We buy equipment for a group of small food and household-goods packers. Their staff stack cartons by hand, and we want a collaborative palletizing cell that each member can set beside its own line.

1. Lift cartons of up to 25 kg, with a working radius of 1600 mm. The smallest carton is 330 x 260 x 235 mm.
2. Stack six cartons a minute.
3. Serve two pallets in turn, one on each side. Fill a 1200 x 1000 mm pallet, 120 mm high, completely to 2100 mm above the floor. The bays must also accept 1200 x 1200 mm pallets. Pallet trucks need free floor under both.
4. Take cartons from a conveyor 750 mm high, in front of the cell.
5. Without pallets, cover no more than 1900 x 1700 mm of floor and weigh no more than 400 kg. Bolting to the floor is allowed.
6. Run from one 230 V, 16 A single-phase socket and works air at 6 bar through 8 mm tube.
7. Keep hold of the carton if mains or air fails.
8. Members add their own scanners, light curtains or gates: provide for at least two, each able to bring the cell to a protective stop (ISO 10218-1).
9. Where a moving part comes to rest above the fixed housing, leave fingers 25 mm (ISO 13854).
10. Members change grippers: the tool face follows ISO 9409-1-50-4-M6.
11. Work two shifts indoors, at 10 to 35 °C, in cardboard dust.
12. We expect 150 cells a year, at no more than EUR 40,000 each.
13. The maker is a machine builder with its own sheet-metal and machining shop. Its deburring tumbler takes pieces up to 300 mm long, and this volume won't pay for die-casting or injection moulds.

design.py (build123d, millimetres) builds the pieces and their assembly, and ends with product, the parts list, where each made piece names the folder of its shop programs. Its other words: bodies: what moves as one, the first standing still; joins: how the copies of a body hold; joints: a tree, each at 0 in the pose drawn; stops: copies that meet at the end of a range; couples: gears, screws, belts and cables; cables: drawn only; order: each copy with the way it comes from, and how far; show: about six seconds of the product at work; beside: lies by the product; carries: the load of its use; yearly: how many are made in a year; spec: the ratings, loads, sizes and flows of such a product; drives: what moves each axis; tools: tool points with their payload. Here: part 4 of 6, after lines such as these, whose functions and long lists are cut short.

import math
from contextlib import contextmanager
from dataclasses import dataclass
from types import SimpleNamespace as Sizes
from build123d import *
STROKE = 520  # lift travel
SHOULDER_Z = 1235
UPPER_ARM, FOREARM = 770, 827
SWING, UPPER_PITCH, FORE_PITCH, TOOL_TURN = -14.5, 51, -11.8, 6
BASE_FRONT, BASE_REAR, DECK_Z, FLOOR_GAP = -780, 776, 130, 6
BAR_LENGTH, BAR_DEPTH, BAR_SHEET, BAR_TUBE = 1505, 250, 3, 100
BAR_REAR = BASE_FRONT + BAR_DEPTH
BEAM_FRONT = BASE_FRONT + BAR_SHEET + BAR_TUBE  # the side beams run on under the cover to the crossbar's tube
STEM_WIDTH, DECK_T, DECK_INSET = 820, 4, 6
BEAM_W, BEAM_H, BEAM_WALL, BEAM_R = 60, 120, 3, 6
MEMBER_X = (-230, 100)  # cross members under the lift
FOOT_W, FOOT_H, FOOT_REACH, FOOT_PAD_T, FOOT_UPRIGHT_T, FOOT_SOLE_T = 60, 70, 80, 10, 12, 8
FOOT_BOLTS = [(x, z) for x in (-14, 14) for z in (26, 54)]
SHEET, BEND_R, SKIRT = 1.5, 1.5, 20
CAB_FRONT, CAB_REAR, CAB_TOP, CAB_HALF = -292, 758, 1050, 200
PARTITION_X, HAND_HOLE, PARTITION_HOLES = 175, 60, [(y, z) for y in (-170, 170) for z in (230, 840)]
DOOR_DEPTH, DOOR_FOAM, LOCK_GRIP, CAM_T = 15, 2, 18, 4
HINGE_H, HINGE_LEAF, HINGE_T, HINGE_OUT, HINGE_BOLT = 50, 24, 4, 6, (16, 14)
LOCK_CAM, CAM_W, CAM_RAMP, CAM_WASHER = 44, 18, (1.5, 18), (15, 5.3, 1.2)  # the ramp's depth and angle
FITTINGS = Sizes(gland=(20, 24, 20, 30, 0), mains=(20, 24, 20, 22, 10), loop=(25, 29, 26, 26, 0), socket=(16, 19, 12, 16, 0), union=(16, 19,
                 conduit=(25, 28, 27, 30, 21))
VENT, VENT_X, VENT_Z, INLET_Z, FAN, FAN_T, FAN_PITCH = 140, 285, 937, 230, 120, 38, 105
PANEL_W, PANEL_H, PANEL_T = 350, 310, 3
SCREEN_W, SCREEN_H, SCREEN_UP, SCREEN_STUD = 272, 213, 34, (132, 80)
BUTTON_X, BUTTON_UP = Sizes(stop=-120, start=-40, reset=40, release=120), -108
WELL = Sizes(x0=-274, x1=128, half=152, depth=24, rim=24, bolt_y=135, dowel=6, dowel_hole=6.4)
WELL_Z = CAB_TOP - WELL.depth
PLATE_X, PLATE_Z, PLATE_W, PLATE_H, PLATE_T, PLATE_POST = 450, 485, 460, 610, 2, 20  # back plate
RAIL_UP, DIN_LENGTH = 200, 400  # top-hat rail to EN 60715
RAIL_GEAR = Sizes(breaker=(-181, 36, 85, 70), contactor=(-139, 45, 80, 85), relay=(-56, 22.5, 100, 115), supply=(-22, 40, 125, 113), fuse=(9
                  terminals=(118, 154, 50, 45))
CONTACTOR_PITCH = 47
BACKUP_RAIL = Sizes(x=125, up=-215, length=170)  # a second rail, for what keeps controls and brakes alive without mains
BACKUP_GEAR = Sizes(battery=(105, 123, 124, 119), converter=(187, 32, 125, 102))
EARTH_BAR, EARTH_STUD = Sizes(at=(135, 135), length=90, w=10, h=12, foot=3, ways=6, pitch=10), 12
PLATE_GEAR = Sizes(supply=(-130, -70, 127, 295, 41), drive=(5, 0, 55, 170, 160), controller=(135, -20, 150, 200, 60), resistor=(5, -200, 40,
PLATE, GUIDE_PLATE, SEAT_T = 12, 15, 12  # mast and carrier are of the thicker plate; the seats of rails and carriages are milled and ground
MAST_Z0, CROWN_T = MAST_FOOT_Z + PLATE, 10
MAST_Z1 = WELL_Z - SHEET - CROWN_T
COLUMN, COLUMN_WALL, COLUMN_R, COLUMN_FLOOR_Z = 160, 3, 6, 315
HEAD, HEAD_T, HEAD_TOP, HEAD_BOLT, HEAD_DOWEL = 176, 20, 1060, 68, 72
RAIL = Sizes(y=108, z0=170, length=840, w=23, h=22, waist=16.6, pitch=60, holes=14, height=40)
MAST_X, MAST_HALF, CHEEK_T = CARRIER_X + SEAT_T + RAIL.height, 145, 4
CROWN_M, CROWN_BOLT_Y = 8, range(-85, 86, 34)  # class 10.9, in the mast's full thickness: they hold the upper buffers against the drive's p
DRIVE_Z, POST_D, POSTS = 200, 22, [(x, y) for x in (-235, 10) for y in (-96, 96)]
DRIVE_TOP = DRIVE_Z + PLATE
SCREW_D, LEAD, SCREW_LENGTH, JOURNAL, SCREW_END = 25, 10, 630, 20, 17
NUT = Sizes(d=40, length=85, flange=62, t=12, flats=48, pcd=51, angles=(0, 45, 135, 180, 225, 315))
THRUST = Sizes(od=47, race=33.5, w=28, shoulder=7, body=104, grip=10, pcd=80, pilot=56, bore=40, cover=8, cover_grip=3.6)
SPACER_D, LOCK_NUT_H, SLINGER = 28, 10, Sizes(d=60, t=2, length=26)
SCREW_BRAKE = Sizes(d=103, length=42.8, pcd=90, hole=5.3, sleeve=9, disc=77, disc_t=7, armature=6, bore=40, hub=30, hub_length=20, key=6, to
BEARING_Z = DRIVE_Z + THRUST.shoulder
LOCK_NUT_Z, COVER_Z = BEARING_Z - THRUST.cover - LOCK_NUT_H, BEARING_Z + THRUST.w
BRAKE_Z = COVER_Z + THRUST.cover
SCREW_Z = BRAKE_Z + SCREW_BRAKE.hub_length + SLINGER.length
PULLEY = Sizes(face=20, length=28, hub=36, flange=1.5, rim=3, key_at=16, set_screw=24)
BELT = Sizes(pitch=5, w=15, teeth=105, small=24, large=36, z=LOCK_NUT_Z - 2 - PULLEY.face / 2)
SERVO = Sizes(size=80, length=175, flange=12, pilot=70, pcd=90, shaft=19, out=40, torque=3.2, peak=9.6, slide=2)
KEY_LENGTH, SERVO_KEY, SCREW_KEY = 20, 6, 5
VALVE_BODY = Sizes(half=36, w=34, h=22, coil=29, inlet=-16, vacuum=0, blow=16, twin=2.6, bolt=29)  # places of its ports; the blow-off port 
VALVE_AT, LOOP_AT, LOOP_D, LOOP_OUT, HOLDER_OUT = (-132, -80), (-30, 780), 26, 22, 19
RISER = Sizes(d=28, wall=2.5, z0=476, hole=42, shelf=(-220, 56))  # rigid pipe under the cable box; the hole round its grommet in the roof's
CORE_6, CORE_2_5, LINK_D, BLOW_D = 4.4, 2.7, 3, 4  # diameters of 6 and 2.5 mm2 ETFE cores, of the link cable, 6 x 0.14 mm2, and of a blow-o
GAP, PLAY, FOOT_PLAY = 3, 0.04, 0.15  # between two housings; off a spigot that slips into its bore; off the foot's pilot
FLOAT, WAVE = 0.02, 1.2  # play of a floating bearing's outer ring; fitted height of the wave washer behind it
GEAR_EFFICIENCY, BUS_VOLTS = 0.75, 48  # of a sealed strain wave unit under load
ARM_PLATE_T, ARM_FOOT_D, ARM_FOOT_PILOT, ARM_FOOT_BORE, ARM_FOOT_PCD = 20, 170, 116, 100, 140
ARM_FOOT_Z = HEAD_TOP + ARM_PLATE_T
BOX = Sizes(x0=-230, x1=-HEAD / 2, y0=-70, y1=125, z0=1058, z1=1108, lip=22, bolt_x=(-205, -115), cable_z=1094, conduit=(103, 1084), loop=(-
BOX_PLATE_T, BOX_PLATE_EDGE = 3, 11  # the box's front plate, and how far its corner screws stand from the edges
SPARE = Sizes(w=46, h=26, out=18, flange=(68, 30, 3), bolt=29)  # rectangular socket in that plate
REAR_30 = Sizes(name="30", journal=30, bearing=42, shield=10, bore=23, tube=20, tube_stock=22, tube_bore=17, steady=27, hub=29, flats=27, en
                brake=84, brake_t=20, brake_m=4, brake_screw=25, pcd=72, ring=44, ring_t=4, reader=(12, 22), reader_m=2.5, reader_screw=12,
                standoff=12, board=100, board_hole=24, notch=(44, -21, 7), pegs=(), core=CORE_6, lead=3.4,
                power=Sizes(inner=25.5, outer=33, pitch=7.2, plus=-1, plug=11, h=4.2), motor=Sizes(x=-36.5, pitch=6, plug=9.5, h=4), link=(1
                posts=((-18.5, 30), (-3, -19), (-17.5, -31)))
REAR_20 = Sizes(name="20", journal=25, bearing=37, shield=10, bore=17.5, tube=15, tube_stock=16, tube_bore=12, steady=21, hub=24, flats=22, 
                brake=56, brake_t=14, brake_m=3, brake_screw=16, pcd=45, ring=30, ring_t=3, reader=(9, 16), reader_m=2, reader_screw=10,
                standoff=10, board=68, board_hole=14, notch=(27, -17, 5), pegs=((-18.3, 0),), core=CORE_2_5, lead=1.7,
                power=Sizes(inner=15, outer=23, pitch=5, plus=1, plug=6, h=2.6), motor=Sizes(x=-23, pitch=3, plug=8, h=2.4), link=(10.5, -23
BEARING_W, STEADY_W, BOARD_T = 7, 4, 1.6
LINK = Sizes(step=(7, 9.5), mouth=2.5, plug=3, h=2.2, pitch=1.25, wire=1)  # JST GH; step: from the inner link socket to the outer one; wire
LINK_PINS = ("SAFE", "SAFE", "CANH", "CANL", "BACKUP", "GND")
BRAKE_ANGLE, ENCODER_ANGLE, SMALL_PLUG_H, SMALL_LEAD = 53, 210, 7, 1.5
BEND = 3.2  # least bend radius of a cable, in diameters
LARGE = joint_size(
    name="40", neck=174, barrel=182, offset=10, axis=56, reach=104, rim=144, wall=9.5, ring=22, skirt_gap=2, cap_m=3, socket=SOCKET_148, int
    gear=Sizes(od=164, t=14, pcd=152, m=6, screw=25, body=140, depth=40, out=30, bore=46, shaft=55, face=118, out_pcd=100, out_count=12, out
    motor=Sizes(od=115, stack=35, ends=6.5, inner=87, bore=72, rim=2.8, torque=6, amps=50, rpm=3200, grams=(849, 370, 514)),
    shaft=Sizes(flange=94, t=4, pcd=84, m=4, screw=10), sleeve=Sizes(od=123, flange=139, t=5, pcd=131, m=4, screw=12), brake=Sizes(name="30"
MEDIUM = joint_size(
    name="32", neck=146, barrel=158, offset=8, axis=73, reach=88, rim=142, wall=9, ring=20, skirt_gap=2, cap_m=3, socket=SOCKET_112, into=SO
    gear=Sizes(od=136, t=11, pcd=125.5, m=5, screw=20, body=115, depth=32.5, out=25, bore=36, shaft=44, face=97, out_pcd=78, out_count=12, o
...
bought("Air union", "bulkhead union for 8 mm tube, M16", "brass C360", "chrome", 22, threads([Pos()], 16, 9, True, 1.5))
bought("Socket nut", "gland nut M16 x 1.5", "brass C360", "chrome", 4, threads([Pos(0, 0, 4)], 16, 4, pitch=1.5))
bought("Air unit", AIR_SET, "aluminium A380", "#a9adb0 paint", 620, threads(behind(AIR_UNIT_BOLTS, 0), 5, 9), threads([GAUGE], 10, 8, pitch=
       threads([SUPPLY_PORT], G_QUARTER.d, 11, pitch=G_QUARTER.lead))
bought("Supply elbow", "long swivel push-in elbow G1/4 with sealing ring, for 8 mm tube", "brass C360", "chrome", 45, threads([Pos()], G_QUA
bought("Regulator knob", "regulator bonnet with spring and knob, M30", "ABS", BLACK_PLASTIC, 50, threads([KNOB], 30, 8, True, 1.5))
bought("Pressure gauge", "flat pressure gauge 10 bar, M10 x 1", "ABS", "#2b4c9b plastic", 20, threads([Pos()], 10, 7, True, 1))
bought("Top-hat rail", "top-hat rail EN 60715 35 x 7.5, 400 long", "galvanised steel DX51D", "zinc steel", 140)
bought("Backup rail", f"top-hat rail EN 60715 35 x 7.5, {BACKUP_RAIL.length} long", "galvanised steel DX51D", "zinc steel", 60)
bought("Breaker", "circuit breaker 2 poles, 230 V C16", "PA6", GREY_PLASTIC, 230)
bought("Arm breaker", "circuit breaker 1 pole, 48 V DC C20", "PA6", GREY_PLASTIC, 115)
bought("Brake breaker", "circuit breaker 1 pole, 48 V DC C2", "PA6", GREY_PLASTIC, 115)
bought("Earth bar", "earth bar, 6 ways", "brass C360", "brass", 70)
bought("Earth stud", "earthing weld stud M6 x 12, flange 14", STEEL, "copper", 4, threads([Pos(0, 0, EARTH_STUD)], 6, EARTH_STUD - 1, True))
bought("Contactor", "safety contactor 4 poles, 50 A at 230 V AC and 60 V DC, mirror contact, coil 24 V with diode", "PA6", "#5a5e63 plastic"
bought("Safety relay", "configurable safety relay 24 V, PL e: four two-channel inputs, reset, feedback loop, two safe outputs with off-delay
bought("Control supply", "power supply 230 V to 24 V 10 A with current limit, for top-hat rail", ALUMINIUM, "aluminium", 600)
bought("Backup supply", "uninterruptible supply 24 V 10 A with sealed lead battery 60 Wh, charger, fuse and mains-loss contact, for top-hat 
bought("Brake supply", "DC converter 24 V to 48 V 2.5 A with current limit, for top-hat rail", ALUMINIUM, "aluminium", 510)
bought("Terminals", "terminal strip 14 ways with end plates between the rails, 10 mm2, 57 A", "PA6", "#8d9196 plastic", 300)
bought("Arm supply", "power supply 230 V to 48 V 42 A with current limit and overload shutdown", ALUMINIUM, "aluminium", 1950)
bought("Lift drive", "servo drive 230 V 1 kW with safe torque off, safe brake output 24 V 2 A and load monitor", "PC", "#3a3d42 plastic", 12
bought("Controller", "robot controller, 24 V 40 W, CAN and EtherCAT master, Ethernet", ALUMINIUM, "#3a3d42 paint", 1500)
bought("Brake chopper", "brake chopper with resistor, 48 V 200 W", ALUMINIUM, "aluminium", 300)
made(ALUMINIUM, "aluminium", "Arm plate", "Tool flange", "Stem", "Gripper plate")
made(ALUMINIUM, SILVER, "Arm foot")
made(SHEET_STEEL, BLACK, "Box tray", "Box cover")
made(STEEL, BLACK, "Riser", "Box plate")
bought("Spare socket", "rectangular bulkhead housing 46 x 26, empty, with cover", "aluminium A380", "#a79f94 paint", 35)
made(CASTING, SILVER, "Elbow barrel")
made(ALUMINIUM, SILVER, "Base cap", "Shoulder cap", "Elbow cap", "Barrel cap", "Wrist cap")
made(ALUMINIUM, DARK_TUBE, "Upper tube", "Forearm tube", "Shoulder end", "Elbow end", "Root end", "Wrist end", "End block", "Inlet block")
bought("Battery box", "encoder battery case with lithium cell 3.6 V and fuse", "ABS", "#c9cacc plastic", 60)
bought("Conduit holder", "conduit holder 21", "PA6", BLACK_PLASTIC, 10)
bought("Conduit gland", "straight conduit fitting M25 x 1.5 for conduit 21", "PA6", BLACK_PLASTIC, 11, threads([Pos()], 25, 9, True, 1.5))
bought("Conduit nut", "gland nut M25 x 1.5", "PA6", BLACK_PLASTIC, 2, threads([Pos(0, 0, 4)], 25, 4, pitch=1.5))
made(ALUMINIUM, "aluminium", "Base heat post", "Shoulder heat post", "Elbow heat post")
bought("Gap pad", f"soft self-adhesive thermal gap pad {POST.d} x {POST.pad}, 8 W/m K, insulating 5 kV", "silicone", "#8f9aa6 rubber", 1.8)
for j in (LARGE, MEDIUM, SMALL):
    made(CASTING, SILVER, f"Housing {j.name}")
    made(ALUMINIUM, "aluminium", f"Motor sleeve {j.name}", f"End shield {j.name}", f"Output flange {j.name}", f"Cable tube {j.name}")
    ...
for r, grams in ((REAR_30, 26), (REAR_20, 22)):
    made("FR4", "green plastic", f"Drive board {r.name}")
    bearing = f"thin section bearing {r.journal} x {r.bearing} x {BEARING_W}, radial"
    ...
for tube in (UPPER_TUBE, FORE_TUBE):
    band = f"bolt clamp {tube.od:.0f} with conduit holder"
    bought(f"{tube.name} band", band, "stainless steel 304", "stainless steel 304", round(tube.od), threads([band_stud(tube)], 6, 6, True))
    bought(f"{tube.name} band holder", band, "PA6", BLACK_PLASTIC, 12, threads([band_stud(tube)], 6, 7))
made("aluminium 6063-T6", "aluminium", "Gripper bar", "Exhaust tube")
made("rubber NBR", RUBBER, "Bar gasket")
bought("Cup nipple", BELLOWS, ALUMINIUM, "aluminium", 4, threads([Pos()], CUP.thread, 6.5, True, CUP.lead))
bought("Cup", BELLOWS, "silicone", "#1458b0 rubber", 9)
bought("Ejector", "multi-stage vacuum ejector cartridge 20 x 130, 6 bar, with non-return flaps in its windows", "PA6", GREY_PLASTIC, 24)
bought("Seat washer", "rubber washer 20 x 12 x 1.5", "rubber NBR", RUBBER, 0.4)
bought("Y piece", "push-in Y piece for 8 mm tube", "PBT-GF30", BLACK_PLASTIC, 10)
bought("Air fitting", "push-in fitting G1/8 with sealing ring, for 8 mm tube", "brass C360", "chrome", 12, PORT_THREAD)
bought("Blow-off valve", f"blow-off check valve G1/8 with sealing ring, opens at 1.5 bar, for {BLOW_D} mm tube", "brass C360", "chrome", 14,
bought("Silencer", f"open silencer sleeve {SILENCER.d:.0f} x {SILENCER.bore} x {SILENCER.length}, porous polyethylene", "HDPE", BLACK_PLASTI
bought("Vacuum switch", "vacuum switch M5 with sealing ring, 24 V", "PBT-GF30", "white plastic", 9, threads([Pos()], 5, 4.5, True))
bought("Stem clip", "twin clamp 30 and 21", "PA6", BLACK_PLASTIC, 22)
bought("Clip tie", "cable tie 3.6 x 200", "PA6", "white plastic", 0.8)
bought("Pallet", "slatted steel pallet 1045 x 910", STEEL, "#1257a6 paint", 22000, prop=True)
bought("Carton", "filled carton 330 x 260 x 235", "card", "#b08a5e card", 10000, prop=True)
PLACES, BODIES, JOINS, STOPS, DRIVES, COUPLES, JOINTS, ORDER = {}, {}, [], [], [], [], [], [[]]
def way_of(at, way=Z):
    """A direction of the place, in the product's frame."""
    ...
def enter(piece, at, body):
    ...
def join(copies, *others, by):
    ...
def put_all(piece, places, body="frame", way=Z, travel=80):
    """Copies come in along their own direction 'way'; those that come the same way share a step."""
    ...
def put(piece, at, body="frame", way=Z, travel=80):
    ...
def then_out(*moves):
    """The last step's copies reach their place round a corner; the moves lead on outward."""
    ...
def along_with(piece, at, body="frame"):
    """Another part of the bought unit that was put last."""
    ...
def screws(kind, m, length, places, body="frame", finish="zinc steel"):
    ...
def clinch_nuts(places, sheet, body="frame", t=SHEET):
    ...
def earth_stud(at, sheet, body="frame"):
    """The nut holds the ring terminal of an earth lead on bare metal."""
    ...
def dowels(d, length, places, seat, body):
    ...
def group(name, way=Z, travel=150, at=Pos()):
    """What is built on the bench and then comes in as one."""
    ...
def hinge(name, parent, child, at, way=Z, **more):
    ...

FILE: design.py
def build_base():
    level, side_y = FLOOR_GAP + BEAM_H / 2, (STEM_WIDTH - BEAM_W) / 2
    rear = put("Rear beam", frame((BASE_REAR - BEAM_W / 2, STEM_WIDTH / 2, level), -Y, Z))
    sides = [put("Side beam", frame((BEAM_FRONT, side * side_y, level), X, Z * side), way=Z * side, travel=150) for side in (1, -1)]
    members = put_all("Cross member", [frame((x, side_y - BEAM_W / 2, level), -Y, Z) for x in MEMBER_X], travel=150)
    with group("crossbar", -X):
        cover = put("Crossbar cover", Pos(BASE_FRONT, 0))
        tube = put("Crossbar tube", frame((BASE_FRONT + BAR_SHEET + BAR_TUBE / 2, -BAR_LENGTH / 2, DECK_Z - BAR_SHEET - BAR_TUBE / 2), X, Y), way=Y, travel=150)
        ends = [put("Crossbar end", frame((BASE_FRONT + BAR_SHEET, y, FLOOR_GAP), X, -Y), way=Z * side) for y, side in ((BAR_SHEET - BAR_LENGTH / 2, 1), (BAR_LENGTH / 2, -1))]
    deck = put("Deck", Pos(0, 0, DECK_Z))
    pads = put_all("Mast pad", [Pos(x, 0, DECK_Z) for x in MEMBER_X])
    join(sides, rear, tube, cover, deck, *members, by="weld")
    join([tube, *ends], cover, by="weld")
    join([rear, cover, *members, *pads], deck, by="weld")
    for x, y, out, wall in ((BASE_FRONT, (BAR_LENGTH - FOOT_W) / 2, -X, cover), (BASE_REAR, side_y, X, rear)):
        for side in (-1, 1):
            face = frame((x, side * y, 0), Z.cross(out), out)
            join(put("Foot pad", face), wall, by="weld")
            with group(f"foot {len(PLACES['Foot pad'])}", out):
                join(put("Foot sole", frame((x, side * y, 0), out, Z)), put("Foot upright", face * Pos(0, 0, FOOT_PAD_T), way=Y), by="weld")
            screws("Hexagon bolt", 8, 20, [face * Pos(*bolt, FOOT_PAD_T + FOOT_UPRIGHT_T) for bolt in FOOT_BOLTS])


def build_mast():
    with group("mast"):
        foot = put("Mast foot", Pos(0, 0, MAST_Z0))
        cheeks = [put("Mast cheek", CHEEK_FACE, way=-Z), put("Mast cheek", CHEEK_FACE * Pos(0, 0, 2 * MAST_HALF + CHEEK_T))]
        join(cheeks, foot, by="weld")
        put("Mast", MAST_FACE, way=-Z)
        screws("Cap screw", 6, 25, behind(lifted(HEEL_BOLTS, MAST_Z0), PLATE))
        screws("Cap screw", 6, 16, lifted(on(MAST_FACE, CHEEK_BOLTS), CHEEK_T))
        earth_stud(EARTH_STUDS.mast, cheeks[0])
        put_all("Rail", on(MAST_FACE, RAILS), travel=30)
        screws("Cap screw", 6, 25, [MAST_FACE * rail * hole * Pos(0, 0, RAIL.h - 9) for rail in RAILS for hole in RAIL_HOLES])
    screws("Cap screw", 10, 25, MAST_BOLTS)
    put_all("Drive post", [Pos(*post, MAST_Z0) for post in POSTS])
    put_all("Limit sensor", behind(on(MAST_FACE, SENSORS), SEAT_T))
    put_all("Stop pad", lifted(HARD_STOPS, MAST_Z0), travel=20)
    return put_all("Buffer", lifted(BUFFERS, MAST_Z0), travel=20)

def build_lift():
    lower_buffers, motor, bearing = build_mast(), Pos(-BELT_SPAN, 0), Pos(0, 0, BEARING_Z)
    with group("column", travel=MAST_Z1):
        floor = put("Column floor", Pos(0, 0, COLUMN_FLOOR_Z), "column")
        tube = put("Column", Pos(0, 0, COLUMN_FLOOR_Z + PLATE), "column")
        head = put("Column head", Pos(0, 0, HEAD_TOP), "column")
        carrier = put("Carrier", CARRIER_FACE, "column", -Z)
        join([floor, head, carrier], tube, by="weld")
        dowels(8, 30, lifted(HEAD_DOWELS, HEAD_TOP), head, "column")
        put_all("Carriage", on(MAST_FACE, BLOCKS), "column", -Z)
        screws("Cap screw", 6, 20, [CARRIER_FACE * at * bolt for at in BLOCKS for bolt in BLOCK_BOLTS], "column")
        screw = put("Ball screw", Pos(0, 0, SCREW_Z), "lift screw", -Z, SCREW_LENGTH + 100)
        nut = along_with("Ball nut", Pos(0, 0, COLUMN_FLOOR_Z), "column")
        screws("Cap screw", 6, 20, behind(lifted(NUT_BOLTS, COLUMN_FLOOR_Z), NUT.t), "column")
        put("Slinger", Pos(0, 0, SCREW_Z - SLINGER.length), "lift screw", -Z, 150)
        put("Brake key", Pos(JOURNAL / 2, 0, BRAKE_Z + SCREW_BRAKE.hub_length / 2), "lift screw", X, 8)
        with group("lift drive", -Z, 260):
            put("Drive plate", Pos(0, 0, DRIVE_TOP))
            put("Thrust housing", Pos(0, 0, DRIVE_TOP))
            screws("Cap screw", 6, 20, lifted(HOUSING_BOLTS, DRIVE_TOP + THRUST.grip))
            put("Thrust bearing outer", bearing)
            along_with("Thrust bearing inner", bearing, "lift screw")
            put("Thrust cover", Pos(0, 0, COVER_Z))
            screws("Cap screw", 4, 12, lifted(FACE_BOLTS, COVER_Z + THRUST.cover_grip))
            put("Bearing spacer", Pos(0, 0, COVER_Z), "lift screw")
            put("Screw brake", Pos(0, 0, BRAKE_Z))
            along_with("Screw brake disc", Pos(0, 0, BRAKE_Z), "lift screw")
            screws("Cap screw", 5, 50, lifted(BRAKE_BOLTS, BRAKE_Z + SCREW_BRAKE.length))
            put("Belt sensor", BELT_SENSOR * Pos(0, 0, DRIVE_TOP), travel=20)
            servo = put("Lift servo", motor * Pos(0, 0, DRIVE_TOP))
            shaft = along_with("Lift servo shaft", motor * Pos(0, 0, DRIVE_TOP), "lift rotor")
            screws("Cap screw", 5, 35, lifted(SERVO_SLOTS, DRIVE_TOP + SERVO.flange))
            put_all("Washer M5", behind(lifted(SERVO_SLOTS, DRIVE_Z), 0), travel=15)
            put_all("Stop nut M5", behind(lifted(SERVO_SLOTS, DRIVE_Z), 1), travel=15)
            with group("valve"):
                put("Air valve", VALVE)
                put("Pressure switch", VALVE * VALVE_TAP, travel=10)
            screws("Cap screw", 4, 30, lifted(on(VALVE, VALVE_BOLTS), VALVE_BODY.h))
        put("Bearing spacer", Pos(0, 0, LOCK_NUT_Z + LOCK_NUT_H), "lift screw", -Z)
        put("Lock nut", Pos(0, 0, LOCK_NUT_Z), "lift screw", -Z)  # a hook spanner swings between plate and belt
        pulleys = []
        for name, at, d, key, body, way in (("Servo", SERVO_PULLEY, SERVO.shaft, SERVO_KEY, "lift rotor", -Z), ("Screw", SCREW_PULLEY, SCREW_END, SCREW_KEY, "lift screw", Z)):
            put(f"{name} key", at * Pos(d / 2, 0, PULLEY.key_at), body, X, 8)
            pulleys.append(put(f"{name} pulley", at, body, way))
            screws("Set screw", 5, 5, on(at, round_about(d + key + 10, 1, PULLEY.set_screw, 0)), body)
        ORDER[-1].append({"put": [enter("Belt", Pos(0, 0, BELT.z), "frame")], "in_place": "wound"})  # a closed belt: it goes on with the screw's pulley while the servo is slid in
    screws("Cap screw", 8, 65, [Pos(*post, DRIVE_TOP) for post in POSTS])
    put("Loop holder", LOOP_HOLDER, way=X, travel=120)
    screws("Button screw", 4, 8, behind([LOOP_HOLDER], CHEEK_T))
    with group("crown"):
        crown = put("Mast crown", Pos(0, 0, MAST_Z1 + CROWN_T))
        dowels(WELL.dowel, 16, lifted(WELL_DOWELS, MAST_Z1 + CROWN_T), crown, "frame")
        join(put("Riser grommet", Pos(*BOX.loop, MAST_Z1 + CROWN_T), travel=20), crown, by="snap")
        upper_buffers = put_all("Buffer", behind(lifted(BUFFERS, MAST_Z1), 0), travel=20)
    screws("Sunk screw", CROWN_M, 20, lifted(CROWN_BOLTS, MAST_Z1 + CROWN_T))
    JOINTS.append({"name": "lift", "type": "slide", "on": "frame", "moves": "column", "at": (0, 0, HEAD_TOP), "axis": (0, 0, 1), "range": (0, STROKE)})
    hinge("lift screw", "frame", "lift screw", bearing)
    hinge("lift rotor", "frame", "lift rotor", motor * Pos(0, 0, DRIVE_TOP))
    STOPS.extend({"joint": "lift", "at": end, "between": [carrier, buffers[0]]} for end, buffers in ((0, lower_buffers), (STROKE, upper_buffers)))
    COUPLES.append({"follows": "lift screw", "drive": "lift", "ratio": -360 / LEAD, "between": [screw, nut], "unit": True})
    COUPLES.append({"follows": "lift rotor", "drive": "lift screw", "between": pulleys, "belt": "Belt-1"})
    thrust = 0.9 * math.tau / LEAD * 1000 * BELT.large / BELT.small  # newtons for each N m of the servo
    DRIVES.append({"joint": "lift", "by": [servo, shaft], "rated": round(SERVO.torque * thrust, -2), "peak": round(SERVO.peak * thrust, -3), "speed": 210, "brake": True})


def through_wall(fitting, nut, places, t=SHEET, body="frame", travel=20):
    put_all(fitting, places, body, travel=travel)
    return put_all(nut, behind(places, t), body, travel=travel)


def fasten_cover(part):
    screws("Button screw", 4, 6, skirt_bolts(part))
    screws("Button screw", 4, 6, roof_bolts(part))


def build_back_plate():
    clinch_nuts(on(BACK_PLATE, GEAR_BOLTS), put("Back plate", BACK_PLATE), t=PLATE_T)
    put("Earth bar", BACK_PLATE * Pos(*EARTH_BAR.at))
    screws("Button screw", 4, 8, lifted(on(BACK_PLATE, EARTH_BOLTS), EARTH_BAR.foot))
    rail, backup = put("Top-hat rail", DIN_RAIL), put("Backup rail", BACK_PLATE * BACKUP_AT)
    screws("Button screw", 4, 6, lifted(on(DIN_RAIL, din_bolts(DIN_LENGTH)) + on(BACK_PLATE * BACKUP_AT, din_bolts(BACKUP_RAIL.length)), 1))
    for name, sizes in (("Backup supply", BACKUP_GEAR.battery), ("Brake supply", BACKUP_GEAR.converter)):
        join(put(name, BACK_PLATE * Pos(sizes[0], BACKUP_RAIL.up), travel=20), backup, by="snap")
    for name, sizes, count in (("Breaker", RAIL_GEAR.breaker, 1), ("Contactor", RAIL_GEAR.contactor, 2), ("Safety relay", RAIL_GEAR.relay, 1),
                               ("Control supply", RAIL_GEAR.supply, 1), ("Arm breaker", RAIL_GEAR.fuse, 1), ("Brake breaker", RAIL_GEAR.safe, 1),
                               ("Terminals", RAIL_GEAR.terminals, 1)):
        join(put_all(name, [DIN_RAIL * Pos(sizes[0] + k * CONTACTOR_PITCH, 0) for k in range(count)], travel=20), rail, by="snap")
    for name, (x, y, w, h, _) in (("Arm supply", PLATE_GEAR.supply), ("Lift drive", PLATE_GEAR.drive), ("Controller", PLATE_GEAR.controller), ("Brake chopper", PLATE_GEAR.resistor)):
        put(name, BACK_PLATE * Pos(x, y))
        screws("Button screw", 4, 6, on(BACK_PLATE * Pos(x, y, 2), tab_bolts(w, h)))


def build_door():
    with group("door", -Y):
        door = put("Door", Pos(), "door")
        earth_stud(EARTH_STUDS.door, door, "door")
        clinch_nuts([at * bolt for at in HINGES for bolt in leaf_bolts(1)], door, "door")
        for k, at in enumerate(LOCKS, 1):
            lock = f"lock {k}"
            held = [put("Lock barrel", at, "door", travel=30), along_with("Lock spindle", at, lock)]
            put("Lock barrel nut", behind([at], SHEET)[0], "door", travel=30)
            hinge(lock, "door", lock, at, range=(0, 90), holds_by=held)
        for at in HINGES:
            put("Door leaf", at, "door")
            along_with("Frame leaf", at)
            screws("Button screw", 4, 8, lifted(on(at, leaf_bolts(1)), HINGE_T), "door")
    screws("Button screw", 4, 8, lifted([at * bolt for at in HINGES for bolt in leaf_bolts(-1)], HINGE_T))
    for k, at in enumerate(LOCKS, 1):
        put("Lock cam", at, f"lock {k}", -Z, 100)
        then_out(Z * CAB_TOP)
        put("Cam washer", behind([at], LOCK_GRIP + CAM_T)[0], f"lock {k}", travel=100)
        then_out(Z * CAB_TOP)
        screws("Hexagon bolt", 5, 10, behind([at], LOCK_GRIP + CAM_T + CAM_WASHER[2]), f"lock {k}")
    hinge("door", "frame", "door", HINGES[0] * Pos(0, 0, HINGE_OUT), -Y, range=(0, 175), after={"lock 1": 90, "lock 2": 90}, holds_by="hand")


def build_cabinet():
    with group("roof well"):
        clinch_nuts(RIM_NUTS, put("Roof well", Pos()))
    screws("Button screw", 5, 10, lifted(WELL_BOLTS, WELL_Z))
    with group("cabinet", X, 700):
        vent_side = put("Vent side", Pos())
        earth_stud(EARTH_STUDS.cabinet, vent_side)
        clinch_nuts([BONDS[1]], vent_side)
        posts = put_all("Plate post", lifted(on(BACK_PLATE, PLATE_BOLTS), -PLATE_T - PLATE_POST))
        back, partition = put("Cabinet back", Pos(), way=-Y, travel=450), put("Partition", PARTITION, way=-X, travel=450)
        with group("door side", -Y):
            door_side, stop = put("Door side", Pos()), put("Door stop", Pos(), way=Y)
            clinch_nuts([at * bolt for at in HINGES for bolt in leaf_bolts(-1)] + [BONDS[-1]], door_side)
            join(put("Door foam", Pos(), way=-Y, travel=30), stop, by="glue")
        join([back, partition], vent_side, door_side, by="weld")
        join(posts, vent_side, by="weld")
        join(stop, door_side, by="weld")
        clinch_nuts(on(SLOPE, PANEL_BOLTS), back)
        join(put_all("Partition grommet", [PARTITION * Pos(*hole) for hole in PARTITION_HOLES], travel=10), partition, by="snap")
        join(put_all("Blind grommet", on(PARTITION, HAND_HOLES), travel=10), partition, by="snap")
        put("Fan", behind(VENTS, SHEET)[0])
        put_all("Vent grille", VENTS, travel=20)
        screws("Cap screw", 4, 45, behind(on(VENTS[0], FAN_BOLTS), SHEET + FAN_T))
        screws("Button screw", 4, 6, behind(on(VENTS[1], FAN_BOLTS), SHEET))
        for at in LAMPS:
            put("Lamp base", at, travel=20)
            along_with("Lamp dome", at)
        put_all("Lamp nut", behind(LAMPS, SHEET), travel=100)
        then_out(-Y * 2 * CAB_HALF)
        through_wall("Isolator handle", "Isolator", [ISOLATOR])
    fasten_cover("rear")
    screws("Button screw", 4, 6, BONDS.values())
    with group("back plate", -Y, 600):
        build_back_plate()
    screws("Cap screw", 6, 12, on(BACK_PLATE, PLATE_BOLTS))
    build_door()
    with group("panel", at=SLOPE):
        put("Panel plate", PANEL)
        put("Touch screen", PANEL * Pos(0, SCREEN_UP), travel=50)
        put_all("Nut M4", behind(on(PANEL * Pos(0, SCREEN_UP), SCREEN_STUDS), PANEL_T), travel=12)
        for name, contacts, at in zip(vars(BUTTON_X), ("Stop contacts", "Contact block", "Contact block", "Release contacts"), OPERATORS):
            through_wall(f"{name.capitalize()} button", contacts, [PANEL * at], PANEL_T)
    screws("Button screw", 4, 8, on(PANEL, PANEL_BOLTS))
    put("Near panel", Pos(), way=-Y, travel=150)
    put("Far panel", Pos(), way=Y, travel=150)
    fasten_cover("middle")


def build_front_cover():
    with group("front cover", -X, 300):
        cover = put("Front cover", Pos())
        join([put("Front skirt", Pos(), way=-Z), put("Front roof", Pos())], cover, by="weld")
        earth_stud(EARTH_STUDS.cover, cover)
        through_wall("Spare gland", "Gland nut", GLANDS[:-1])
        through_wall("Mains gland", "Gland nut", GLANDS[-1:])
        through_wall("Socket", "Socket nut", SOCKETS)
        through_wall("Air union", "Socket nut", [AIR_PORT])
        put("Air unit", AIR_UNIT)
        put("Supply elbow", AIR_UNIT * SUPPLY_PORT, travel=20)
        put("Regulator knob", AIR_UNIT, way=Y, travel=20)
        put("Pressure gauge", AIR_UNIT * GAUGE, travel=20)
        screws("Button screw", 5, 10, behind(on(AIR_UNIT, AIR_UNIT_BOLTS), SHEET))
    fasten_cover("front")


def build_arm_foot():
    top = Pos(0, 0, ARM_FOOT_Z)
    with group("arm foot"):
        put("Arm plate", top, "column")
        put("Arm foot", top, "column")
        screws("Cap screw", 8, 25, behind(on(top, ARM_FOOT_BOLTS), ARM_PLATE_T - 9), "column")
    screws("Cap screw", 12, 35, on(top, corners_of(HEAD_BOLT, HEAD_BOLT)), "column")
    put("Battery box", top * BATTERY, "column")
    screws("Cap screw", 4, 16, lifted(on(top * BATTERY, BATTERY_BOLTS), 10), "column")
    put("Conduit holder", top * FOOT_HOLDER, "column")
    screws("Button screw", 5, 12, [top * FOOT_HOLDER * Pos(0, 0, 4)], "column")
    with group("box tray", travel=CAB_TOP - RISER.z0 + 80):
        tray = put("Box tray", Pos(), "column")
        join(put("Riser", Pos(*BOX.loop, RISER.z0), "column", -Z), tray, by="weld")
        clinch_nuts(lifted(COVER_BOLTS, -SHEET), tray, "column")
        join(put("Bus grommet", BUS_OUTLET, "column", travel=10), tray, by="snap")
        through_wall("Conduit gland", "Conduit nut", [CONDUIT_OUTLET], body="column")
    screws("Button screw", 5, 10, lifted(on(top, BOX_BOLTS), SHEET), "column")
    put("Loop gland", LOOP_INLET, "column", travel=20)
    with group("box cover"):
        clinch_nuts(on(BOX_FRONT, BOX_PLATE_BOLTS), put("Box cover", Pos(), "column"), "column")
        put("Box plate", BOX_FRONT, "column", travel=20)
        screws("Button screw", 4, 8, lifted(on(BOX_FRONT, BOX_PLATE_BOLTS), BOX_PLATE_T), "column")
        put("Spare socket", BOX_FRONT * BOX_SOCKET, "column", travel=20)
        screws("Button screw", 3, 6, lifted(on(BOX_FRONT * BOX_SOCKET, SPARE_BOLTS), SPARE.flange[2]), "column")
    screws("Button screw", 4, 6, COVER_BOLTS, "column")


def build_joint(a):
    """One joint: the cartridge of reducer, motor and brake goes into its housing; output flange, encoders and board follow."""
    j, at, out, fixed, rotor_body = a.size, a.at, a.out, a.housing, f"{a.name} rotor"
    g, r, m, title = j.gear, j.rear, j.motor, a.name.capitalize()
    reducer = f"strain wave reducer, high-torque hollow unit {j.name} with slim flange {g.od}, {a.ratio} to 1, {a.rated} N m, output {g.out_count} x M{g.out_m} on crossed rollers for {g.moment} N m"
    bought(f"{title} reducer", reducer, "alloy steel 42CrMo4", "steel", g.grams[0], threads(sleeve_bolts(j, -g.depth), j.sleeve.m, 9))
    bought(f"{title} reducer output", reducer, "alloy steel 42CrMo4", "steel", g.grams[1], threads(output_bolts(j, g.out), g.out_m, g.web + 2))
    bought(f"{title} wave generator", reducer, "alloy steel 42CrMo4", "steel", g.grams[2], threads(shaft_bolts(j, j.shaft_z), j.shaft.m, 8))
    brake, bearing = at * Pos(0, 0, j.brake_z) * FLIP, at * Pos(0, 0, j.shield_z - BEARING_W)
    put(f"Housing {j.name}", at, fixed)
    with group(f"{a.name} cartridge", travel=200, at=at):
        put(f"{title} reducer", at, fixed)
        output, wave = along_with(f"{title} reducer output", out, a.driven), along_with(f"{title} wave generator", at, rotor_body)
        with group(f"{a.name} shaft", -Z, 80, at):
            shaft = put(f"Rotor shaft {j.name}", at, rotor_body)
            join(put(f"Steady outer {r.name}", at * Pos(0, 0, j.shield_z), rotor_body), shaft, by="press")
            along_with(f"Steady inner {r.name}", at * Pos(0, 0, j.shield_z), a.driven)
        screws("Cap screw", j.shaft.m, j.shaft.screw, on(at, shaft_bolts(j, j.shaft_z - j.shaft.t)), rotor_body)
        rotor = put(f"Rotor {j.name}", at, rotor_body, -Z, 100)
        with group(f"{a.name} stator", -Z, at=at):
            sleeve, stator = put(f"Motor sleeve {j.name}", at, fixed), put(f"Stator {j.name}", at, fixed, -Z)
            along_with(f"Windings {j.name}", at * Pos(0, 0, j.stack_z), fixed)
            along_with(f"Windings {j.name}", at * Pos(0, 0, j.stack_z - m.stack) * FLIP, fixed)
            join(put_all(f"Lead bush {j.name}", on(at, lead_holes(j)), fixed, travel=10), sleeve, by="press")
        screws("Cap screw", j.sleeve.m, j.sleeve.screw, on(at, sleeve_bolts(j, -g.depth - j.sleeve.t)), fixed)
        with group(f"{a.name} shield", -Z, at=at):
            put(f"End shield {j.name}", at, fixed)
            put(f"Wave washer {r.name}", bearing * Pos(0, 0, -WAVE), fixed)
            put(f"Bearing outer {r.name}", bearing, fixed)
            join(along_with(f"Bearing inner {r.name}", bearing, rotor_body), shaft, by="press")
        screws("Sunk screw", 3, 8, on(at, shield_screws(j, j.sleeve.od)), fixed)
        put(f"Brake {j.brake.name}", brake, fixed)
        along_with(f"Brake disc {j.brake.name}", brake, rotor_body)
        screws("Cap screw", r.brake_m, r.brake_screw, lifted(on(brake, brake_bolts(r)), -r.brake_m), fixed)
        join(put(f"Motor ring {r.name}", brake * Pos(0, 0, r.brake_t + 0.5), rotor_body), shaft, by="press")
        join(rotor, shaft, by="glue")
        join(stator, sleeve, by="glue")
    screws("Cap screw", g.m, g.screw, on(at, circle_of(g.pcd, 12, g.t)), fixed)
    with group(f"{a.name} output", travel=220, at=at):
        flange_ = put("Tool flange" if a.driven == "tool" else f"Output flange {j.name}", out * Pos(0, 0, g.out), a.driven)
        tube = put(f"Cable tube {j.name}", out, a.driven, -Z)
        join(put(f"Joint seal {j.name}", out * Pos(0, 0, j.skirt), a.driven, -Z, 200), flange_, by="press")  # stretched on by hand and held by its own tension
    screws("Cap screw", g.out_m, 2 * g.web, on(out, output_bolts(j, g.out + g.web)), a.driven)
    join([flange_, put(f"Output ring {r.name}", out * Pos(0, 0, j.tube_end), a.driven, -Z)], tube, by="press")
    put(f"Encoder reader {r.name}", brake * Pos(0, 0, r.brake_t), fixed)
    screws("Cap screw", r.reader_m, r.reader_screw, on(brake, reader_bolts(r, r.brake_t + 2 * r.ring_t + 1.5 - r.reader_m)), fixed)
    put_all(f"Standoff {r.name}", on(brake, board_bolts(r, r.brake_t)), fixed)
    put(f"Drive board {r.name}", brake * Pos(0, 0, r.brake_t + r.standoff), fixed)
    screws("Button screw", 3, 6, on(brake, board_bolts(r, r.brake_t + r.standoff + BOARD_T)), fixed)
    hinge(a.name, a.parent, a.child, at, a.sense, range=a.range)
    hinge(rotor_body, fixed, rotor_body, at, a.sense * (1 if fixed == a.parent else -1))
    COUPLES.append({"follows": rotor_body, "drive": a.name, "ratio": -a.ratio, "between": [wave, output], "unit": True})
    gain, per_amp = a.ratio * GEAR_EFFICIENCY, BUS_VOLTS / (m.rpm * math.tau / 60)  # a drive gives the lesser of what its motor and its reducer allow
    DRIVES.append({"joint": a.name, "by": [stator, rotor], "rated": min(a.rated, int(m.torque * gain)), "peak": min(a.peak, int(m.amps * per_amp * gain)), "speed": a.speed, "brake": True})


def fasten_socket(mouth, socket, body, od=None):
    screws("Sunk screw", socket.m, socket.screw, on(mouth, socket_screws(socket, od)), body)


def build_link(name, tube, span, bands, axis, body, *ends):
    """A tube with its two bands and its bonded ends; axis lies on the first joint and looks along the link, x toward the conduit."""
    start = ends[0][1] * Pos(0, 0, span[0] - ends[0][2])
    with group(name.lower(), travel=60, at=axis):
        pipe = put(name, start, body)
        for z, way in zip(bands, (-Z, Z)):
            join(put(f"{tube.name} band", axis * Pos(0, 0, z), body, way, 150), pipe, by="clamp")
            along_with(f"{tube.name} band holder", axis * Pos(0, 0, z), body)
        join([put(end, mouth, body, -Z) for end, mouth, _ in ends], pipe, by="glue")
        screws("Sunk screw", 4, 10, on(start, lap_screws(tube, span)), body, "blackened steel")

def put_o_ring(bore, at, body, way):
    name = f"O-ring {int(bore)}"
    BILL[name] = {"bought": f"ORING {int(bore)}x{CORD}"}
    return put(name, at, body, way, 15)


def put_cap(kind, at, body):
    name, sizes = f"{kind.capitalize()} cap", getattr(CAPS, kind)
    j = sizes[0]
    with group(f"{name.lower()} {len(PLACES.get(name, [])) + 1}", travel=40, at=at * rim_of(j)):
        cap = put(name, at * rim_of(j), body)
        for place in on(at * rim_of(j), post_places(j)):
            face = place * Pos(0, 0, post_span(*sizes)[1])
            post = put(f"{kind.capitalize()} heat post", face, body, -Z, 50)
            join([cap, put("Gap pad", face * FLIP, body, travel=50)], post, by="glue")
        put_o_ring(groove_d(j), at * rim_of(j) * Pos(0, 0, O_RING_Z), body, -Z)
    screws("Cap screw", j.cap_m, 10, lifted(on(at * rim_of(j), cap_bolts(j)), 5), body)


def build_arm():
    with group("arm", travel=100):
        with group("upper arm"):
            with group("shoulder joint"):
                build_joint(SHOULDER)
            build_link("Upper tube", UPPER_TUBE, UPPER_SPAN, UPPER_BANDS, UPPER_AXIS, "upper arm", ("Shoulder end", SHOULDER.mouth, LARGE.reach), ("Elbow end", ELBOW.mouth, 0))
            fasten_socket(SHOULDER.mouth, LARGE.socket, "upper arm")
            with group("elbow joint", -Z, 60, ELBOW.mouth):
                build_joint(ELBOW)
            fasten_socket(ELBOW.mouth, MEDIUM.socket, "upper arm")
        with group("base joint", -Z, 60, BASE.mouth):
            build_joint(BASE)
        fasten_socket(BASE.mouth, LARGE.socket, "turret")
        with group("forearm", -Z, 60, BARREL_MOUTH):
            put("Elbow barrel", BARREL_AT, "forearm")
            build_link("Forearm tube", FORE_TUBE, FORE_SPAN, FORE_BANDS, FORE_AXIS, "forearm", ("Root end", BARREL_NOSE, BARREL.front), ("Wrist end", WRIST.mouth, 0))
            fasten_socket(BARREL_NOSE, BARREL.nose, "forearm")
            with group("wrist joint", -Z, 60, WRIST.mouth):
                build_joint(WRIST)
            fasten_socket(WRIST.mouth, SMALL.socket, "forearm")
        fasten_socket(BARREL_MOUTH, BARREL.socket, "forearm")
        with group("roll joint", -Z, 60, ROLL.mouth):
            build_joint(ROLL)
        fasten_socket(ROLL.mouth, SMALL.socket, "wrist")
    fasten_socket(FOOT_MOUTH, LARGE.into, "column", ARM_FOOT_D)
    for kind, a in (("base", BASE), ("shoulder", SHOULDER), ("elbow", ELBOW), ("wrist", WRIST), ("wrist", ROLL)):
        put_cap(kind, a.at, a.housing)
    put_cap("barrel", BARREL_AT, "forearm")


def build_gripper():
    dowels(TOOL.dowel, 16, [TOOL_FACE * TOOL_DOWEL], "Tool flange-1", "tool")
    stem = put("Stem", TOOL_FACE, "tool")
    screws("Cap screw", 6, 30, lifted(on(TOOL_FACE, TOOL_BOLTS), STEM.t), "tool")
    clips = [put("Stem clip", TOOL_FACE * Pos(0, 0, z), "tool", travel=150) for z in STEM.clips]
    join(clips, stem, by="clamp")
    join(put("Y piece", TOOL_FACE * Pos(-STEM.clip_at, 0, STEM.clips[1]), "tool", travel=45), clips[1], by="clamp")
    for clip, z in zip(clips, STEM.clips):
        ORDER[-1].append({"put": [enter("Clip tie", TOOL_FACE * Pos(0, 0, z), "tool")], "in_place": "tied"})
        join(ORDER[-1][-1]["put"], clip, by="tie")
    put("Gripper plate", GRIPPER, "tool")
    screws("Cap screw", 5, 16, lifted(on(GRIPPER, STEM_BOLTS), GRIP_PLATE.t), "tool")
    for k, bar in enumerate(GRIPPER_BARS, 1):
        with group(f"gripper bar {k}", at=bar):
            put("Gripper bar", bar, "tool")
            inlet, outlet = on(bar, BAR_ENDS)
            cartridge = bar * frame((EJECTOR.play - SEAT_FLOOR, 0, BAR.h / 2), Y, X)
            put("Bar gasket", outlet, "tool")
            with group(f"exhaust {k}", at=outlet, travel=BAR.length + 20):
                seat = put("End block", outlet * Pos(0, 0, BAR.squeezed), "tool")
                tube = put("Exhaust tube", cartridge * Pos(0, 0, EJECTOR.length - EJECTOR.nose), "tool", -Z, 20)
                put("Silencer", outlet * Pos(0, 0, BAR.squeezed + EJECTOR.seat) * FLIP, "tool", travel=SILENCER.length + 20)
            with group(f"ejector {k}", at=inlet, travel=EJECTOR.length + 20):
                ejector = put("Ejector", cartridge, "tool")
                rings = [put_o_ring(d - 2 * CORD, cartridge * Pos(0, 0, z), "tool", way) for (d, z), way in zip(EJECTOR_RINGS, (-Z, Z))]
            join(tube, seat, by="glue")
            join(rings[1], ejector, tube, by="press")  # the squeezed ring's friction keeps the cartridge from turning
            put("Bar gasket", inlet, "tool")
            with group(f"inlet {k}", at=inlet, travel=30):
                put("Inlet block", inlet * Pos(0, 0, BAR.squeezed), "tool")
                put("Seat washer", cartridge * Pos(0, 0, -EJECTOR.play), "tool", travel=15)  # squeezed a fifth, it takes up the end play
            screws("Cap screw", 4, 16, lifted(on(inlet, END_BOLTS) + on(outlet, END_BOLTS), BAR.squeezed + BAR.grip), "tool")
            put("Air fitting", bar * AIR_INLET, "tool")
            put("Blow-off valve", bar * BLOW_PORT, "tool")
            put("Vacuum switch", bar * BAR_PORT, "tool")
            for cup in on(bar, CUPS):
                put("Cup nipple", cup, "tool")
                along_with("Cup", cup, "tool")
    screws("Cap screw", 5, 16, behind(on(GRIPPER, GRIP_BOLTS), 0), "tool")


def lay_pallets():
    pallets = put_all("Pallet", [Pos(BAR_REAR + 3 + PALLET.length / 2, side * ((STEM_WIDTH + PALLET.w) / 2 + 15)) for side in (-1, 1)], travel=150)
    cartons = put_all("Carton", [Pos(*at, PALLET.h) for at in CARTONS_AT])
    join(cartons, pallets[0], by="rests")
    return pallets + cartons


# ---- Where the links stand
def arm_frame(origin, x, z):
    return Rot(0, 0, SWING) * frame(origin, x, z)


def arm_axis(name, size, at, into, housing, parent, child, sense, ratio, rated, peak, speed, pose):
    """A joint whose housing belongs to one link and whose output enters the socket 'into' of the other."""
    return Sizes(name=name, size=size, at=at, mouth=at * branch_of(size), out=into * Pos(0, 0, GAP + size.skirt) * FLIP, housing=housing, driven=child if housing == parent else parent,
                 parent=parent, child=child, sense=sense, ratio=ratio, rated=rated, peak=peak, speed=speed, range=(-180 - pose, 180 - pose))


ALONG_UPPER, ALONG_FORE = (Vector(-math.cos(math.radians(pitch)), 0, math.sin(math.radians(pitch))) for pitch in (UPPER_PITCH, FORE_PITCH))
SHOULDER_AT = Z * SHOULDER_Z
ELBOW_AT = SHOULDER_AT + ALONG_UPPER * UPPER_ARM
WRIST_AT = ELBOW_AT + ALONG_FORE * FOREARM
UPPER_AXIS = arm_frame(SHOULDER_AT + Y * UPPER_Y, Y.cross(ALONG_UPPER), ALONG_UPPER)
FORE_AXIS = arm_frame(ELBOW_AT, Y.cross(ALONG_FORE), ALONG_FORE)
FOOT_MOUTH, BARREL_AT = Pos(0, 0, ARM_FOOT_Z + ARM_FOOT_H), arm_frame(ELBOW_AT, -Y, ALONG_FORE)
BARREL_MOUTH, BARREL_NOSE = BARREL_AT * branch_of(BARREL), BARREL_AT * Pos(0, 0, BARREL.front)
ROLL_AT = WRIST_AT + Y * TOOL_Y - Z * SMALL.axis
# Each reducer is the largest hollow unit that its housing takes. With 25 kg at full reach the shoulder holds 700 N m and the elbow 300; their motors give
# 720 and 370 without pause. A reducer's rated torque is that of its full life at 2000 rpm; it bears a mean of 586 (size 40) or 281 N m (size 32),
# and the worst ten-second cycle asks 455 and 225. The speeds are the most of each axis alone and unloaded: the controller keeps the sum of their power
# within the arm supply's 2 kW, sets the brakes after 2 s at rest, and keeps links and floor apart by zones.
# It also keeps the moment on the shoulder's gear (peak 841 N m) and on the base's crossed rollers (849) under 800, in work and on a stop ramp: a carton
# of 25 kg may be accelerated at 3 m/s2 within 1300 of the lift axis, at 1.9 at 1520 and at 1.5 at full reach, and goes no faster than stops in 0.8 s.
# Name, size, place, socket, links, sense, ratio, rated and peak N m, degrees a second, angle as drawn from the stretched pose
BASE = arm_axis("base", LARGE, arm_frame(SHOULDER_AT - Z * LARGE.axis, -Y, -Z), FOOT_MOUTH, "turret", "column", "turret", -Z, 100, 340, 530, 180, SWING)
SHOULDER = arm_axis("shoulder", LARGE, arm_frame(SHOULDER_AT + Y * (UPPER_Y + LARGE.axis), ALONG_UPPER, Y), BASE.mouth, "upper arm", "turret", "upper arm", Z, 160, 382, 841, 120, UPPER_PITCH - 90)
ELBOW = arm_axis("elbow", MEDIUM, arm_frame(ELBOW_AT + Y * (UPPER_Y + MEDIUM.axis), -ALONG_UPPER, Y), BARREL_MOUTH, "upper arm", "upper arm", "forearm", Z, 160, 178, 484, 150, FORE_PITCH - UPPER_PITCH)
ROLL = arm_axis("roll", SMALL, arm_frame(ROLL_AT, Y, -Z), arm_frame(ROLL_AT - Z * (GAP + SMALL.skirt), X, Z) * Rot(0, 0, TOOL_TURN), "wrist", "wrist", "tool", -Z, 160, 52, 120, 210, TOOL_TURN)
WRIST = arm_axis("wrist", SMALL, arm_frame(WRIST_AT - Y * SMALL.axis, -ALONG_FORE, -Y), ROLL.mouth, "forearm", "forearm", "wrist", -Z, 160, 52, 120, 210, -FORE_PITCH)
TOOL_FACE = ROLL.out * Pos(0, 0, SMALL.gear.out + TOOL.h)
GRIPPER = TOOL_FACE * Pos(0, 0, STEM.length - GRIP_PLATE.recess)
GRIPPER_BARS = [GRIPPER * Pos(0, side * BAR.y, GRIP_PLATE.t) for side in (-1, 1)]
LOOP_HOLDER, VALVE = CHEEK_FACE * Pos(*LOOP_AT) * Rot(0, 0, 180), Pos(*VALVE_AT, DRIVE_TOP)
PARTITION, PANEL, DIN_RAIL = frame((PARTITION_X, 0, 0), Y, X), SLOPE * Pos(0, 0, PANEL_T), BACK_PLATE * DIN_AT

build_base()
build_lift()
build_cabinet()
build_arm_foot()
build_front_cover()
build_arm()
build_gripper()
PROPS = lay_pallets()


# ================================================================ Cables
CABLES = []
LEAD_GREY, LEAD_ORANGE, LEAD_RED, LEAD_GREEN, LEAD_EARTH, AIR_TUBE = "dark grey rubber", "#d96a14 rubber", "#c8201c rubber", "#2f7d46 rubber", "#9bb52a rubber", "#e4e6e6 rubber"


def spots(body, at, *points):
    return [(body, (at * Pos(*point)).position) for point in points]


def lay(d, finish, corners):
    """A cable of straight runs between corners, each rounded to the least bend radius or to its own."""
    runs = [(b[1] - a[1]).normalized() for a, b in zip(corners, corners[1:])]
    through = [(*corners[0], runs[0])]
    for (body, corner, *radius), before, after in zip(corners[1:], runs, runs[1:]):
        reach = (radius[0] if radius else BEND * d) * math.tan(math.radians(before.get_angle(after)) / 2)
        for spot, way in ((corner - before * reach, before), (corner + after * reach, after)):
            if (spot - through[-1][1]).dot(way) > 0.2:
                through.append((body, spot, way))
    if (corners[-1][1] - through[-1][1]).dot(runs[-1]) > 0.2:
        through.append((*corners[-1], runs[-1]))
    CABLES.append({"d": d, "finish": finish, "through": [[body, tuple(spot), tuple(way)] for body, spot, way in through]})


def hang(d, finish, points):
    """A cable that hangs freely through the points; where one gives no direction, the cable follows its neighbours."""
    through = []
    for k, (body, spot, *way) in enumerate(points):
        way = way[0] if way else (spot - points[k - 1][1]).normalized() + (points[k + 1][1] - spot).normalized()
        through.append([body, tuple(spot), tuple(Vector(way).normalized())])
    CABLES.append({"d": d, "finish": finish, "through": through})


def held(body, at, half=BAND_W / 2, way=Z):
    """The two ends of a holder's eye."""
    return [(body, (at * Pos(way * side * half)).position, way_of(at, way)) for side in (-1, 1)]


# ---- Inside the arm
def board_of(a):
    return a.at * Pos(0, 0, a.size.board_z) * FLIP


BUS = ((1, LEAD_RED), (-1, RUBBER), (0, LEAD_GREY))  # its three strands by their pole: the two power cores and the link cable


def in_tube(rear, pole):
    """A strand's place across the hollow shaft."""
    return pole * rear.power.plus * (rear.core / 2 + 0.1), -3.5 * (not pole)


def link_pin(net):
    """A pin's place across the inner link socket, from its middle."""
    return LINK.pitch * ((len(LINK_PINS) - 1) / 2 - LINK_PINS.index(net))


def bus_from_tube(a, pole):
    """Out of the hollow shaft and over into the board's inner socket."""
    r, (x, y) = a.size.rear, in_tube(a.size.rear, pole)
    if pole:
        h = BOARD_T + r.power.h
        top = [(x, y, h), (pole * r.power.plus * r.power.pitch / 2, r.power.inner, h)]
    else:
        h, mouth = BOARD_T + LINK.h, r.link[1] + LINK.mouth
        top = [(x, y, h), (r.link[0], mouth + LINK.plug + 3.5, h), (r.link[0], mouth, h)]
    return spots(a.driven, board_of(a), (x, y, -25)) + spots(a.housing, board_of(a), *top)


def bus_to_branch(a, pole, toward):
    """From the board's outer socket, past the motor and along the branch, in line with a point ahead."""
    j, r, ahead = a.size, a.size.rear, (board_of(a).inverse() * Pos(toward)).position
    if pole:
        d, out, mouth = r.core, r.power.plug, (r.power.outer, pole * r.power.plus * r.power.pitch / 2, BOARD_T + r.power.h)
    else:
        d, out, mouth = LINK_D, LINK.plug, (r.link[0] + LINK.step[0] + LINK.mouth, r.link[1] + LINK.step[1], BOARD_T + LINK.h)
    side = max(j.sleeve.od / 2 + d / 2 + 1.5, mouth[0] + out + BEND * d, r.board / 2 * (r is REAR_30) + d)
    return spots(a.housing, board_of(a), mouth, (side, *mouth[1:]), (max(side, j.sleeve.flange / 2 * (j is SMALL)), ahead.Y, ahead.Z))


def upright_socket(rear, angle):
    return polar(rear.board / 2 + SMALL_LEAD * (1 - 2 * BEND), angle)


def over_the_edge(rear, angle, z):
    """A thin lead rises beside the board and comes down into its socket."""
    rise, socket, top = polar(rear.board / 2 + SMALL_LEAD, angle), upright_socket(rear, angle), BOARD_T + SMALL_PLUG_H + BEND * SMALL_LEAD
    return (*rise, z), (*rise, top), (*socket, top), (*socket, BOARD_T)

def wire_joint(a):
    j, r, board = a.size, a.size.rear, board_of(a)
    side, level = min(1 - j.sleeve.od / 2, r.motor.x - r.motor.plug) - BEND * r.lead, BOARD_T + r.motor.h
    for k, hole in enumerate(lead_holes(j), -1):
        coils = spots(a.housing, a.at * hole, (0, 0, (j.motor.od - j.sleeve.od) / 2 - j.motor.rim - 1), (0, 0, -side - j.sleeve.od / 2))
        lay(r.lead, LEAD_ORANGE, coils + spots(a.housing, board, (side, k * r.motor.pitch, level), (r.motor.x, k * r.motor.pitch, level)))
    low, reader = -r.standoff - 5, -(r.ring + r.reader[0] + 1) / 2
    lay(SMALL_LEAD, RUBBER, spots(a.housing, board, (*polar(r.brake / 2, BRAKE_ANGLE), low), *over_the_edge(r, BRAKE_ANGLE, low)))
    low = 3 - r.standoff
    lay(SMALL_LEAD, LEAD_GREY, spots(a.housing, board, (reader, -r.reader[1] / 2, low), (reader, reader * math.tan(math.radians(ENCODER_ANGLE)), low), *over_the_edge(r, ENCODER_ANGLE, low)))


def wire_arm():
    for a in (BASE, SHOULDER, ELBOW, WRIST, ROLL):
        wire_joint(a)
    for pole, finish in BUS:
        thick, thin = (CORE_6, CORE_2_5) if pole else (LINK_D, LINK_D)
        for d, source, a in ((thick, BASE, SHOULDER), (thin, ROLL, WRIST)):
            tube = bus_from_tube(a, pole)
            lay(d, finish, bus_to_branch(source, pole, tube[0][1]) + tube)
        middle = (UPPER_AXIS * Pos(0, 6 * pole * REAR_30.power.plus, UPPER_ARM / 2)).position
        lay(thick, finish, bus_to_branch(SHOULDER, pole, middle) + bus_to_branch(ELBOW, pole, middle)[::-1])
        corner = (board_of(ELBOW) * Pos(*in_tube(ELBOW.size.rear, pole), MEDIUM.board_z - MEDIUM.skirt - GAP - BARREL.reach + 4 * pole)).position
        lay(thin, finish, bus_to_branch(WRIST, pole, corner) + [("forearm", corner)] + bus_from_tube(ELBOW, pole))
    x, y = REAR_20.link
    terminator = (link_pin("CANL"), 0), (-5, 9.5), (5, 9.5), (link_pin("CANH"), 0)  # 120 ohms, in the last board's free link socket
    lay(LINK.wire, RUBBER, spots(ROLL.housing, board_of(ROLL), *[(x + aside, y + LINK.mouth + out, BOARD_T + LINK.h) for aside, out in terminator]))


# ---- Outside the arm: the conduit carries the ejectors' air, a blow-off tube for each bar and the vacuum switches' lead
def dress_arm():
    swing, clip = Rot(0, 0, SWING), TOOL_FACE * Pos(-STEM.clip_at, 0, STEM.clips[0])
    upper = [held("upper arm", UPPER_AXIS * Pos(UPPER_TUBE.holder, 0, z)) for z in UPPER_BANDS]
    fore = [held("forearm", FORE_AXIS * Pos(FORE_TUBE.holder, 0, z)) for z in FORE_BANDS]
    hang(CONDUIT_D, RUBBER, [
        ("column", Vector(BOX.x1 - 8, *BOX.conduit), X), ("column", Vector(BOX.x1 + FITTINGS.conduit[3], *BOX.conduit), X),
        *held("column", Pos(0, 0, ARM_FOOT_Z) * FOOT_HOLDER * Pos(0, 18, HOLDER_OUT), 8, Y),
        *spots("column", Pos(), (180, 85, 1076), (268, -10, 1064)), *spots("turret", swing, (245, -125, 1086), (165, -180, 1166), (108, -192, 1266)),
        *upper[0], *upper[1],
        *spots("upper arm", swing, (-368, -243, 1762), (-425, -285, 1685), (-500, -278, 1605)), *spots("forearm", swing, (-612, -228, 1606), (-682, -165, 1705), (-660, -125, 1815), (-592, -62, 1878)),
        *fore[0], *spots("forearm", FORE_AXIS, (FORE_TUBE.od / 2 + 18, 0, 430)), *fore[1],
        *spots("forearm", swing, (-1300, 10, 1730), (-1440, 10, 1640)), *spots("wrist", swing, (-1497, -60, 1606)), *spots("tool", swing, (-1420, -115, 1594)),
        *held("tool", clip, 11)])
    splitter = STEM.clips[1] - STEM.clips[0]
    lay(8, AIR_TUBE, spots("tool", clip, (0, 0, 11), (0, 0, splitter - 15)))
    for side, bar in zip((-1, 1), GRIPPER_BARS):
        mouth = bar * AIR_INLET * Pos(0, 0, 16)
        hang(8, AIR_TUBE, [*[("tool", (clip * Pos(0, 5 * side, z)).position, way_of(clip)) for z in (splitter, splitter + 11)],
                           *spots("tool", clip, (-30, 9 * side, 106), (-62, 22 * side, 72), (-104, 38 * side, 32)), *held("tool", mouth, 10, -Z)])
        hang(BLOW_D, AIR_TUBE, [("tool", (clip * Pos(-5, 4.5 * side, 11)).position, way_of(clip)), *spots("tool", clip, (-22, 14 * side, 42), (-58, 38 * side, 46)),
                                *held("tool", bar * BLOW_PORT * Pos(0, 0, 22), 8, -Z)])
        switch = bar * BAR_PORT * Pos(0, 0, 22)
        hang(2, AIR_TUBE, [("tool", switch.position, way_of(switch)), *spots("tool", clip, (-30, 38 * side, 80), (-4, 20 * side, 46)), ("tool", (clip * Pos(1, 7 * side, 11)).position, way_of(clip, -Z))])


# ---- In the cabinet
def rail_terminal(gear, top, slot=0, copy=0, up=RAIL_UP):
    x, w, h, depth = gear
    return x + copy * CONTACTOR_PITCH + 10 * (slot - (w // 11 - 1) / 2), up + (0.4 if top else -0.4) * h, 0.7 * depth


def plate_terminal(gear, slot=0):
    x, y, w, h, depth = gear
    return x + 9 * slot, y + h / 2 - 15, depth + 12


def leaving(terminal, lane):
    """Out of a terminal to its lane in front of the switchgear."""
    return spots("frame", BACK_PLATE, terminal, (*terminal[:2], lane))


def fixed(*points):
    return spots("frame", Pos(), *points)


def to_lift(terminal, lane, side, high, nudge):
    """From a terminal through one of the partition's four grommets."""
    y, z = PARTITION_HOLES[2 * (side > 0) + high]
    start = leaving(terminal, lane)
    return start + fixed((start[1][1].X, start[1][1].Y, z + nudge[1]), (PARTITION_X + 32, y + nudge[0], z + nudge[1]))


def energy_chain(x, y):
    """A line of the chain, from its bracket on the mast round to the foot of the riser."""
    eye, foot = (LOOP_HOLDER * Pos(-x, 10, LOOP_OUT - y)).position, (LOOP_INLET * Pos(-x, -y, FITTINGS.loop[3])).position
    r = math.hypot(eye.X - foot.X, eye.Y - foot.Y) / 2
    return [("frame", eye), *[("frame", Vector(end.X, end.Y, foot.Z - 10 - r), r) for end in (eye, foot)], ("column", foot)]


def loop_level(strand):
    """The height at which a strand comes in above the chain's bracket."""
    return 900 + 2 * strand[1] + strand[2]


def into_conduit(y, z, run):
    """A strand's last run across the cable box, at its place in the conduit."""
    return spots("column", Pos(BOX.x1, *BOX.conduit), (-run, y, z), (-8, y, z))
